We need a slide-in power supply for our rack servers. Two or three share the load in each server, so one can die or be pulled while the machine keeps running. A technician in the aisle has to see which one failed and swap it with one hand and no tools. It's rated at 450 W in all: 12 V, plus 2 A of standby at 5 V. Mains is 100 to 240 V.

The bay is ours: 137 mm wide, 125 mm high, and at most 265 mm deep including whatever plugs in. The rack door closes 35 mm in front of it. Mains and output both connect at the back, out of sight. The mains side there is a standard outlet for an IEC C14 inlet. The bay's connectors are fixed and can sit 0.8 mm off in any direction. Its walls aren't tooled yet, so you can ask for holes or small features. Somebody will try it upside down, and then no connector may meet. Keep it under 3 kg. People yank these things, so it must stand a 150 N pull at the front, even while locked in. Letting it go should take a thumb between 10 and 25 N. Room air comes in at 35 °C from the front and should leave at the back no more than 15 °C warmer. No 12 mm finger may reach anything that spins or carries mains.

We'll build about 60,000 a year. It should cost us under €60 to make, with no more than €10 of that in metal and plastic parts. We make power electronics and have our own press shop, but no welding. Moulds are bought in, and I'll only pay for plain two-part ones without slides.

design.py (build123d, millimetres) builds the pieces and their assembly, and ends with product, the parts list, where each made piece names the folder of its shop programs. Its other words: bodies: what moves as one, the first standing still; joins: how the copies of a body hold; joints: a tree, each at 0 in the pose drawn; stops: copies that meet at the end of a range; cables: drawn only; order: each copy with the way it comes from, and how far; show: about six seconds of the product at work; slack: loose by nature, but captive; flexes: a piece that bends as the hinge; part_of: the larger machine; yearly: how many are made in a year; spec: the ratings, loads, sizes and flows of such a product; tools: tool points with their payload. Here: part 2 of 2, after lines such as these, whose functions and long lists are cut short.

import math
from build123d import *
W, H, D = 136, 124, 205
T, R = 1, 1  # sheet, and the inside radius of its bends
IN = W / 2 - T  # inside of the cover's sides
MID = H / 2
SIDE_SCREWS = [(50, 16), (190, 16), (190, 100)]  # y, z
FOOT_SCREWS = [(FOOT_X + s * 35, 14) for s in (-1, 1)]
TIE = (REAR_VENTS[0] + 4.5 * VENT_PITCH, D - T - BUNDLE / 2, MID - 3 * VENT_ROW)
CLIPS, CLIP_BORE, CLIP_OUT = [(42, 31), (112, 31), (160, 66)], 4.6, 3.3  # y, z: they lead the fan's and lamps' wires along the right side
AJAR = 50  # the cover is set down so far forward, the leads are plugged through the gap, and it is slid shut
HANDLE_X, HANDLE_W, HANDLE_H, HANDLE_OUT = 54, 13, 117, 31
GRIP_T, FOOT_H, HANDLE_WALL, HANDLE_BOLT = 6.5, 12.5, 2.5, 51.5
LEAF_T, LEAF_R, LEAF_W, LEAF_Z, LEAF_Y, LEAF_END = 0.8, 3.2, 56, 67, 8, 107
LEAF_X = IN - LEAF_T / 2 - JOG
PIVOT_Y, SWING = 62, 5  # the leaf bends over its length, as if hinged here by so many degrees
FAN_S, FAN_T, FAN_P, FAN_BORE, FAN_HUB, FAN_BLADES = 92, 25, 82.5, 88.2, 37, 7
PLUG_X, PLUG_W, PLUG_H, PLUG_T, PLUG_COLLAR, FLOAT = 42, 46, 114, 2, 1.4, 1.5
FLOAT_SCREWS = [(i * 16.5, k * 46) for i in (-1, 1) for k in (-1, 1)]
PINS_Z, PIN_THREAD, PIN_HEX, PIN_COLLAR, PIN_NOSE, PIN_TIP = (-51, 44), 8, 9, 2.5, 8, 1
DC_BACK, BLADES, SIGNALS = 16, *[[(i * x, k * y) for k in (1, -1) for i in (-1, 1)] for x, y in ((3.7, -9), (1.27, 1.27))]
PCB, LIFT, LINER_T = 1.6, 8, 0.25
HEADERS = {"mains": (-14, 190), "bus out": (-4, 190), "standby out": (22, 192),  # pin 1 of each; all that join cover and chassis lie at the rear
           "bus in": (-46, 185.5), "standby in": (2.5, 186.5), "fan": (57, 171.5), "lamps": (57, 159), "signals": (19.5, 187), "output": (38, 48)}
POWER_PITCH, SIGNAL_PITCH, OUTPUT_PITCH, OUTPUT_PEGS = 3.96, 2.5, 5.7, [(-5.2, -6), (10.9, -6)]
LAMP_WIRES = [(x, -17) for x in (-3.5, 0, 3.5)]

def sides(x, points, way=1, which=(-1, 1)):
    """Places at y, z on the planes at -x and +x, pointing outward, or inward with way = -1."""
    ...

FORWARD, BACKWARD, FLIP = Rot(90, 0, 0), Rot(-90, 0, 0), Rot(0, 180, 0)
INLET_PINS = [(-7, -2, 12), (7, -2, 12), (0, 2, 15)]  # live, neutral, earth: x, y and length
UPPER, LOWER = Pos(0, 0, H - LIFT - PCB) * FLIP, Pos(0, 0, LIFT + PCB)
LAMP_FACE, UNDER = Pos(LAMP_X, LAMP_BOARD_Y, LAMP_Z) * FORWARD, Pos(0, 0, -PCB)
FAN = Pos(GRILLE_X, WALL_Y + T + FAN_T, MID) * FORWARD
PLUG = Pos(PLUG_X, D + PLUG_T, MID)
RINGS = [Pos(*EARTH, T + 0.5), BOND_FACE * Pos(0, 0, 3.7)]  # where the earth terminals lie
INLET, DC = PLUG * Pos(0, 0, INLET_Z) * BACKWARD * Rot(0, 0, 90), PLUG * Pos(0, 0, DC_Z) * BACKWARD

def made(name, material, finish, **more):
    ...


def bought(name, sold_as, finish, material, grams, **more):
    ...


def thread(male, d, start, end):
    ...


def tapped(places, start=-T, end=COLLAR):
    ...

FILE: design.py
def copies(name, *numbers):
    return [f"{name}-{n}" for n in numbers]


def put(names, way=None, travel=20, **more):
    names = [names] if isinstance(names, str) else names
    return {"put": names, **({"from": way, "travel": travel} if way else {}), **more}

def sink_steps(n, sink, parts, side, up, insulated=True):
    """The n-th sink with its power parts, built aside and screwed to its board."""
    clamps = [put(copies(name, *range(3 * n - 2, 3 * n - 2 + len(parts))), side) for name in ("Seat washer", "Seat screw")]
    return [{"group": f"sink {n}", "steps": [put(sink), *[put(f"Insulator-{n}", side)] * insulated, put(parts, side), *clamps]},
            put(f"@sink {n}", up, 60), put(copies("Sink screw", 2 * n - 1, 2 * n), [0, 0, -up[2]])]


def wire(d, colour, start, between, end):
    """A lead that leaves the (body, place) start along its z, passes the points between, and enters end against its z."""
    spots = [start[1].position, *map(Vector, between), end[1].position]
    ways = [start[1].z_axis.direction, *[(b - a).normalized() for a, b in zip(spots, spots[2:])], -end[1].z_axis.direction]
    bodies = [start[0], *["frame"] * len(between), end[0]]
    return {"d": d, "finish": colour + " plastic", "through": [[body, list(at), list(way)] for body, at, way in zip(bodies, spots, ways)]}


def header(face, name, dx=0, dy=0):
    return "frame", face * Pos(HEADERS[name]) * Pos(dx, dy, 0)


def clipped(k):
    """The way of the k-th of the five wires that pass through the clips."""
    dx, dz, _ = Vector(1.15, 0).rotate(Axis.Z, 72 * k)
    return [(IN - CLIP_OUT + dx, y + dy, z + dz) for y, z in CLIPS for dy in (-4, 4)] + [(59 + dx, y + dz, z + dz) for y, z in ((188, 74), (195, 52), (180, 33))]


LEFT, RIGHT, FRONT, REAR, BELOW, ABOVE = [-1, 0, 0], [1, 0, 0], [0, -1, 0], [0, 1, 0], [0, 0, -1], [0, 0, 1]
FOUR, STEEL, ALLOY, WHITE, YELLOW = (1, 2, 3, 4), "galvanised steel DX51D", "aluminium 6063-T6", "#ccd6da", "#ccc400 plastic"
FAN_NAME, TRANSFORMER_NAME = "axial fan 92 x 92 x 25, 12 V, 5.5 W, 130 m3/h, 77 Pa", "ferrite transformer ETD39, 44:4 turns, 7 W loss"
DC_NAME = "drawer connector with crimp contacts, 4 blades of 25 A and 4 signal pins"
ON_INPUT, INPUT_CHOKES = ["Boost diode-1", *copies("Power transistor", 1, 2)], ["Filter choke-1", "Boost choke-1"]
ON_SWITCH, ON_RECTIFIER = [*copies("Power transistor", 3, 4), "Thermal switch-1"], [*copies("Schottky diode", 1, 2), "Thermal switch-2"]
LABELS = [f"{kind} label-1" for kind in ("Rating", "Warning", "Barcode", "Test")]
FLAT_PARTS = [*copies("Blocking transistor", 1, 2, 3), *copies("Blocking controller", 1, 2)]
ON_FLOOR = [*copies("Board standoff", 5, 6, 7, 8), *copies("Middle standoff", 4, 5, 6), "Earth stud-1"]
SLEEVES, LEAD_CLIPS = copies("Tab sleeve", 1, 2, 3), copies("Lead clip", 1, 2, 3)
TABS = [("plug", INLET * Pos(x, y, -24) * FLIP) for x, y, _ in INLET_PINS]
CRIMP = Pos(17, 0, 1.9) * Rot(0, 90, 0)

product = {
    "name": "Redundant hot-swap server power supply, 450 W",
    "yearly": 60000,
    "part_of": "rack server",
    "pieces": {
        **made("Chassis", STEEL, "zinc steel", threads=tapped(sides(IN - T, SIDE_SCREWS, -1) + [Pos(PLUG_X + x, D - T, MID + z) * FORWARD for x, z in FLOAT_SCREWS])),
        **made("Cover", STEEL, "zinc steel", threads=tapped([Pos(x, y, 2 * T) for x, y in FOOT_SCREWS])),
        **made("Front plate", "steel DC01", WHITE + " paint"),
        **made("Grille", "PC-ABS V0", WHITE + " plastic"),
        **made("Handle", "PA6-GF30 V0", WHITE + " plastic"),
        **made("Release pad", "PC-ABS V0", "#6e2c38 plastic"),
        **made("Latch guide", "PC-ABS V0", WHITE + " plastic"),
        **made("Latch spring", "stainless spring steel 301", "stainless steel", flexible=True),
        **made("Catch", "zinc", "zinc", set=True),
        **made("Rating label", "PET", YELLOW), **made("Warning label", "PET", YELLOW),
        **made("Barcode label", "PET", "white plastic"), **made("Test label", "PET", "white plastic"),
        **made("Upper liner", "PC V0", "black plastic"), **made("Lower liner", "PC V0", "black plastic"),
        **made("Input board", "FR4", "green"), **made("Converter board", "FR4", "green"), **made("Lamp board", "FR4", "green"),
        **made("Heat sink", ALLOY, "aluminium"), **made("Rectifier sink", ALLOY, "aluminium"), **made("Bridge sink", ALLOY, "aluminium"),
        **made("Insulator", "silicone", "grey rubber"),  # a glass-backed, heat-conducting grade
        **made("Connector plate", STEEL, "zinc steel"),
        **made("Guide pin", "cold-heading steel C10C", "zinc steel", threads=[thread(True, 4, (0, 0, 0), (0, 0, -PIN_THREAD))]),
        **made("Float screw", "cold-heading steel C10C", "zinc steel", threads=[thread(True, 3, (0, 0, 0), (0, 0, -4))]),
        **{name: {"bought": size} for name, size in {  # screws in tapped holes are set with thread lock
            "Front screw": "ISO7045 M3x6", "Board screw": "ISO7045 M3x6", "Connector screw": "ISO7045 M3x6", "Sink screw": "ISO7045 M3x8",
            "Seat screw": "ISO7045 M3x12", "Pad screw": "ISO7045 M3x20", "Handle screw": "TAPPING 3.5x13", "Fan screw": "TAPPING 4.8x9.5",
            "Post screw": "TAPPING 2.9x9.5", "Lamp screw": "TAPPING 2.2x6.5", "Lock nut": "ISO10511 M3", "Front standoff": "STANDOFF M3x6",
            "Middle standoff": "STANDOFF M3x8", "Earth stud": "STUD M4x12", "Earth nut": "ISO4032 M4", "Pin nut": "ISO10511 M4"}.items()},
        **bought("Flush screw", "countersunk screw with undercut head M3 x 6", "zinc steel", "steel", 0.35, threads=[thread(True, 3, (0, 0, -0.9), (0, 0, -6))]),
        **bought("Leaf screw", "countersunk screw with undercut head M3 x 8", "zinc steel", "steel", 0.45, threads=[thread(True, 3, (0, 0, -0.9), (0, 0, -8))]),
        **bought("Board standoff", "self-clinching standoff M3 x 8, barrel 5.4", "zinc steel", "steel", 1, threads=tapped([Pos()], LIFT, 0)),
        **bought("Toothed washer", "toothed lock washer M4, DIN 6797 A", "zinc steel", "spring steel", 0.1),
        **bought("Seat washer", "conical spring washer M3, DIN 6796, 3.2 x 7 x 0.6", "zinc steel", "spring steel", 0.14),
        **bought("Cable tie", "cable tie 2.5 x 100, nylon, 80 N", "white plastic", "PA66", 0.3, flexible=True),
        **bought("Lead clip", "self-adhesive wire clip 12 x 12, for a bundle of 4.5", "white plastic", "PA66 V0", 0.3),
        **bought("Earth terminal", "crimp ring terminal M4, 1.5 mm2", "tin", "copper, tinned", 0.6),
        **bought("Tab sleeve", "crimp receptacle 6.3 x 0.8 with insulating sleeve", "white plastic", "PA6 V0", 0.8),  # its brass spring is drawn as one with the sleeve
        **bought("Lamp", "LED 5 mm green 2 V 10 mA, clear lens", "clear", "epoxy", 0.3),
        **bought("Fan frame", FAN_NAME, "black plastic", "PBT-GF30 V0", 50), **bought("Fan rotor", FAN_NAME, "dark grey plastic", "PBT-GF30 V0", 34),
        **bought("Filter choke", "common-mode ring choke 2 x 4 mH 8 A, 2 W loss", "copper", "copper on ferrite", 80),
        **bought("Bridge rectifier", "bridge rectifier GBJ 600 V 15 A, insulated case, 10 W loss", "black plastic", "epoxy", 7),  # seated on heat-conducting paste
        **bought("Boost diode", "fast diode TO-247 600 V 15 A, 3 W loss", "black plastic", "epoxy", 6),
        **bought("Power transistor", "MOSFET TO-247 600 V 20 A, 7 W loss", "black plastic", "epoxy", 6),
        **bought("Schottky diode", "dual Schottky diode TO-247 60 V 60 A, 12 W loss", "black plastic", "epoxy", 6),  # the mean of the two
        **bought("Thermal switch", "bimetal thermal switch, opens at 100 C", "black plastic", "PPS", 2),
        **bought("Blocking transistor", "MOSFET PQFN 5 x 6, 40 V 1 mOhm", "black plastic", "epoxy", 0.1),
        **bought("Blocking controller", "ideal-diode controller SO-8, 3 to 16 V", "black plastic", "epoxy", 0.1),
        **bought("Boost choke", "ring choke 600 uH 7 A, 5 W loss", "copper", "copper on iron powder", 130),
        **bought("Output choke", "ring choke 6 uH 40 A, 5 W loss", "copper", "copper on iron powder", 90),
        **bought("Transformer coil", TRANSFORMER_NAME, YELLOW, "copper, taped", 70), **bought("Transformer core", TRANSFORMER_NAME, "dark grey", "ferrite", 60),
        **bought("Mains inlet", "IEC appliance inlet C14, 10 A, snap-in, 2 mm panel", "black plastic", "PA6 V0", 11),
        **bought("DC connector", DC_NAME, "black plastic", "PBT-GF30 V0", 14), **bought("DC contacts", DC_NAME, "gold", "copper alloy", 6),
    },
    "bodies": {
        "frame": ["Chassis-1"],
        "latch": ["Release pad-1", "Latch spring-1", "Catch-1", "Pad screw-1", "Lock nut-3", "Post screw-1"],
        "rotor": ["Fan rotor-1"],
        "plug": ["Connector plate-1", "Mains inlet-1", "DC connector-1", "DC contacts-1", *copies("Guide pin", 1, 2), *copies("Pin nut", 1, 2),
                 *copies("Connector screw", 1, 2), *SLEEVES, "Earth stud-2", *copies("Toothed washer", 2, 3), "Earth terminal-2", *copies("Earth nut", 2, 3)],
    },
    "joins": [
        # Standoffs and studs are self-clinching: they hold by the sheet's metal in a groove under the head, not by a tight hole
        *[[name, "Cover-1", "press"] for name in copies("Board standoff", *FOUR) + copies("Front standoff", *FOUR) + copies("Middle standoff", 1, 2, 3)],
        *[[name, "Chassis-1", "press"] for name in ON_FLOOR], ["Earth stud-2", "Connector plate-1", "press"],
        *[[name, "Cover-1", "glue"] for name in LABELS + LEAD_CLIPS + ["Upper liner-1"]], ["Lower liner-1", "Chassis-1", "glue"],  # self-adhesive
        *[[name, "Input board-1", "solder"] for name in ON_INPUT + INPUT_CHOKES + ["Bridge rectifier-1"]],
        *[[name, "Converter board-1", "solder"] for name in ON_SWITCH + ON_RECTIFIER + FLAT_PARTS + ["Output choke-1", "Transformer coil-1"]],
        *[[name, "Input board-1", "glue"] for name in INPUT_CHOKES], *[[name, "Converter board-1", "glue"] for name in ("Output choke-1", "Transformer coil-1")],
        *[[name, "Lamp board-1", "solder"] for name in copies("Lamp", 1, 2)],
        ["Catch-1", "Latch spring-1", "stake"], ["Grille-1", "Front plate-1", "snap"], ["Mains inlet-1", "Connector plate-1", "snap"], ["Cable tie-1", "Chassis-1", "tie"],
        *[[name, "Mains inlet-1", "press"] for name in SLEEVES],  # pushed on, and held by spring and detent
    ],

    "joints": [
        {"name": "latch", "type": "hinge", "on": "frame", "moves": "latch", "at": [LEAF_X, PIVOT_Y, LEAF_Z], "axis": BELOW, "range": [0, SWING], "flexes": "Latch spring-1"},
        {"name": "fan", "type": "hinge", "on": "frame", "moves": "rotor", "at": list(FAN.position), "axis": FRONT},
        # The plate slides freely by FLOAT each way in x and z, and hangs low until the pins' noses lift it
        {"name": "float", "type": "hinge", "on": "frame", "moves": "plug", "at": list(PLUG.position), "axis": REAR, "range": [-1.5, 1.5], "slack": True},
    ],
    "stops": [{"joint": "latch", "at": at, "between": ["Release pad-1", stop]} for at, stop in ((0, "Latch guide-1"), (SWING, "Cover-1"))],

    "cables": [
        # Mains and bus leads have double insulation. All leads are as long as drawn: those between cover and chassis reach the cover ajar, and bow as it slides shut
        *[wire(2.6, colour, TABS[k], [(34, 158 + 3 * k, 88 - 14 * k), (17 + 5 * k, 168, 82 - 9 * k), (14.5 + 7.5 * k, 187, 89 - 2 * k)], header(UPPER, "mains", -2 * k * POWER_PITCH))
          for k, colour in enumerate(("brown", "blue"))],
        wire(2.6, "green", TABS[2], [(31, 170, 79), (22, 185, 68), (19, 200, 52), (28, 198, 14)], ("frame", RINGS[0] * CRIMP)),
        wire(2.6, "green", TABS[2], [(33, 170, 86), (28, 186, 89)], ("plug", RINGS[1] * CRIMP)),
        *[wire(2.4, colour, header(UPPER, "bus out", k * POWER_PITCH), [(-3 * k, 188, 84 + 2 * k), (-44 - 3 * k, 185 + k, 72 + 2 * k), (-58 + k, 184 + 2 * k, 54), (-47 + 4 * k, 185.5, 34)], header(LOWER, "bus in", k * POWER_PITCH))
          for k, colour in ((0, "red"), (2, "black"), (3, "orange"))],
        *[wire(2, colour, header(UPPER, "standby out", dx), [(-29 - dx, 198, 92), (-36 - dx, 200, 68 - dx), (2 - dx, 201, 62 - dx), *[Vector(TIE) + (1 - 0.8 * dx, 0, dz) for dz in (4, -4)], (4 + dx, 189, 24)],
               header(LOWER, "standby in", dx)) for dx, colour in ((0, "purple"), (SIGNAL_PITCH, "black"))],
        # The output harness is made on the bench: limp silicone leads of 4 mm2, long enough to let the plate float, and a latching plug
        *[wire(3.8, "black" if k else "yellow", header(LOWER, "output", i * OUTPUT_PITCH, -k * OUTPUT_PITCH),
               [(39 + 5.5 * i, 49 - 5.7 * k, 36 + k), (41 + 5 * i, 68, 51 + 4.5 * k), (42 + 4.5 * i, 135, 51 + 4.5 * k)], ("plug", DC * Pos(*at, -DC_BACK) * FLIP))
          for at, (k, i) in zip(BLADES, ((1, 0), (1, 1), (0, 0), (0, 1)))],
        *[wire(1.3, "grey", header(LOWER, "signals", k * SIGNAL_PITCH), [(21 + 2 * k, 185, 28), (33, 181, 40 + 1.5 * k)], ("plug", DC * Pos(*at, -DC_BACK) * FLIP))
          for k, at in enumerate(SIGNALS)],
        *[wire(1.3, colour, ("frame", FAN * Pos(FAN_S / 2, -20 - 1.4 * k, 2) * Rot(0, 90, 0)), [(50, 22, 32 + 1.4 * k), *clipped(k)], header(LOWER, "fan", 0, (1 - k) * SIGNAL_PITCH))
          for k, colour in enumerate(("black", "red"))],
        *[wire(1.3, colour, ("frame", LAMP_FACE * UNDER * Pos(at) * FLIP), [(52, 19, 27 + 1.4 * k), *clipped(k + 2)], header(LOWER, "lamps", 0, k * SIGNAL_PITCH))
          for k, (at, colour) in enumerate(zip(LAMP_WIRES, ("purple", "black", "grey")))],
    ],
    "order": [
        put("Chassis-1"), put(ON_FLOOR, BELOW), put("Lower liner-1", ABOVE, 130),
        put("Toothed washer-1", ABOVE), put("Earth terminal-1", ABOVE), put("Earth nut-1", ABOVE),
        {"group": "converter", "steps": [
            put("Converter board-1"), put(FLAT_PARTS, ABOVE), *sink_steps(2, "Heat sink-2", ON_SWITCH, RIGHT, ABOVE), *sink_steps(3, "Rectifier sink-1", ON_RECTIFIER, RIGHT, ABOVE),
            put(["Transformer coil-1", "Transformer core-1"], ABOVE, 60), put("Output choke-1", ABOVE, 60)]},
        put("@converter", ABOVE, 130), put(copies("Board screw", *range(8, 15)), ABOVE),
        {"group": "plug", "steps": [
            put("Connector plate-1"), put("Earth stud-2", REAR), put("Toothed washer-2", FRONT), put("Earth nut-3", FRONT),
            put("Mains inlet-1", REAR, 30), put(["DC connector-1", "DC contacts-1"], REAR),
            put(copies("Connector screw", 1, 2) + copies("Guide pin", 1, 2), REAR), put(copies("Pin nut", 1, 2), FRONT)]},
        put("@plug", REAR, 30), put(copies("Float screw", *FOUR), REAR),
        *[put(name, FRONT, 8) for name in ("Earth terminal-2", "Toothed washer-3", "Earth nut-2")], put(SLEEVES, FRONT), put("Cable tie-1", in_place="tied"),
        {"group": "upper", "steps": [
            put("Cover-1"), put(copies("Front standoff", *FOUR), REAR, 210), put(copies("Board standoff", *FOUR) + copies("Middle standoff", 1, 2, 3), ABOVE),
            {"group": "leaf", "steps": [put("Latch spring-1"), put("Catch-1", RIGHT)]},
            put("@leaf", path=[[-8, 0, 0], [0, 210, 0]]), put(copies("Leaf screw", 1, 2), RIGHT), put(copies("Lock nut", 1, 2), LEFT), put(LEAD_CLIPS, LEFT),
            put(["Fan frame-1", "Fan rotor-1"], REAR, 210), put(copies("Fan screw", *FOUR), FRONT),
            {"group": "front", "steps": [
                put("Front plate-1"), put("Grille-1", FRONT), put("Latch guide-1", REAR),
                {"group": "lamps", "steps": [put("Lamp board-1"), put(copies("Lamp", 1, 2), FRONT)]}, put("@lamps", REAR), put("Lamp screw-1", REAR)]},
            put("@front", FRONT, 30), put(copies("Front screw", *FOUR), FRONT),
            put("Release pad-1", FRONT), put("Pad screw-1", FRONT, 30), put(["Lock nut-3", "Post screw-1"], REAR),
            put("Handle-1", FRONT, 30), put(copies("Handle screw", 1, 2), REAR),
            put("Upper liner-1", path=[[0, 0, -9], [0, 200, 0]]),
            {"group": "input", "steps": [put("Input board-1"), *sink_steps(1, "Heat sink-1", ON_INPUT, LEFT, BELOW),
                                         *sink_steps(4, "Bridge sink-1", ["Bridge rectifier-1"], LEFT, BELOW, insulated=False), put(INPUT_CHOKES, BELOW, 60)]},
            put("@input", path=[[0, 0, -4], [0, 200, 0]]), put(copies("Board screw", *range(1, 8)), BELOW)]},
        put("@upper", path=[[0, -AJAR, 0], [0, 0, 130]]),
        put(copies("Flush screw", 1, 2, 3), LEFT), put(copies("Flush screw", 4, 5, 6), RIGHT), put(copies("Flush screw", 7, 8), BELOW),
        *[put(label, ABOVE) for label in LABELS],
    ],
    "show": [
        {"move": {"latch": SWING}, "seconds": 1.2}, {"move": {"latch": 0}, "seconds": 0.8}, {"light": True, "seconds": 1}, {"move": {"fan": 2160}, "seconds": 3, "steady": True},
    ],
    "spec": {
        "volts": 230, "watts": 450,  # it takes 100 to 240 V and some 560 W, and gives 450 W
        "size": [W, None, H], "grams": 2700,
        "amps": {"DC contacts-1": 2 * 36.5},  # 36.5 A out through two blades and back through the other two
        "live": {"Heat sink-1": 230, "Heat sink-2": 230, "Bridge sink-1": 230},  # they lie on the bridge's minus
        "mates": [["Mains inlet-1", "C14"], ["Cover-1", "fan 92 seat"]],
        "swap": {"pull": FRONT, "grip": "Handle-1", "release": "latch", "tools": False, "undo": []},
        "floats": {"Connector plate-1": FLOAT},
        "air": {"in": FRONT, "watts": 110, "rise": 12},
        "loads": [{"on": "Handle-1", "newtons": 200, "way": FRONT, "at": [HANDLE_X, GRIP_T - HANDLE_OUT, MID]}],
    },
}
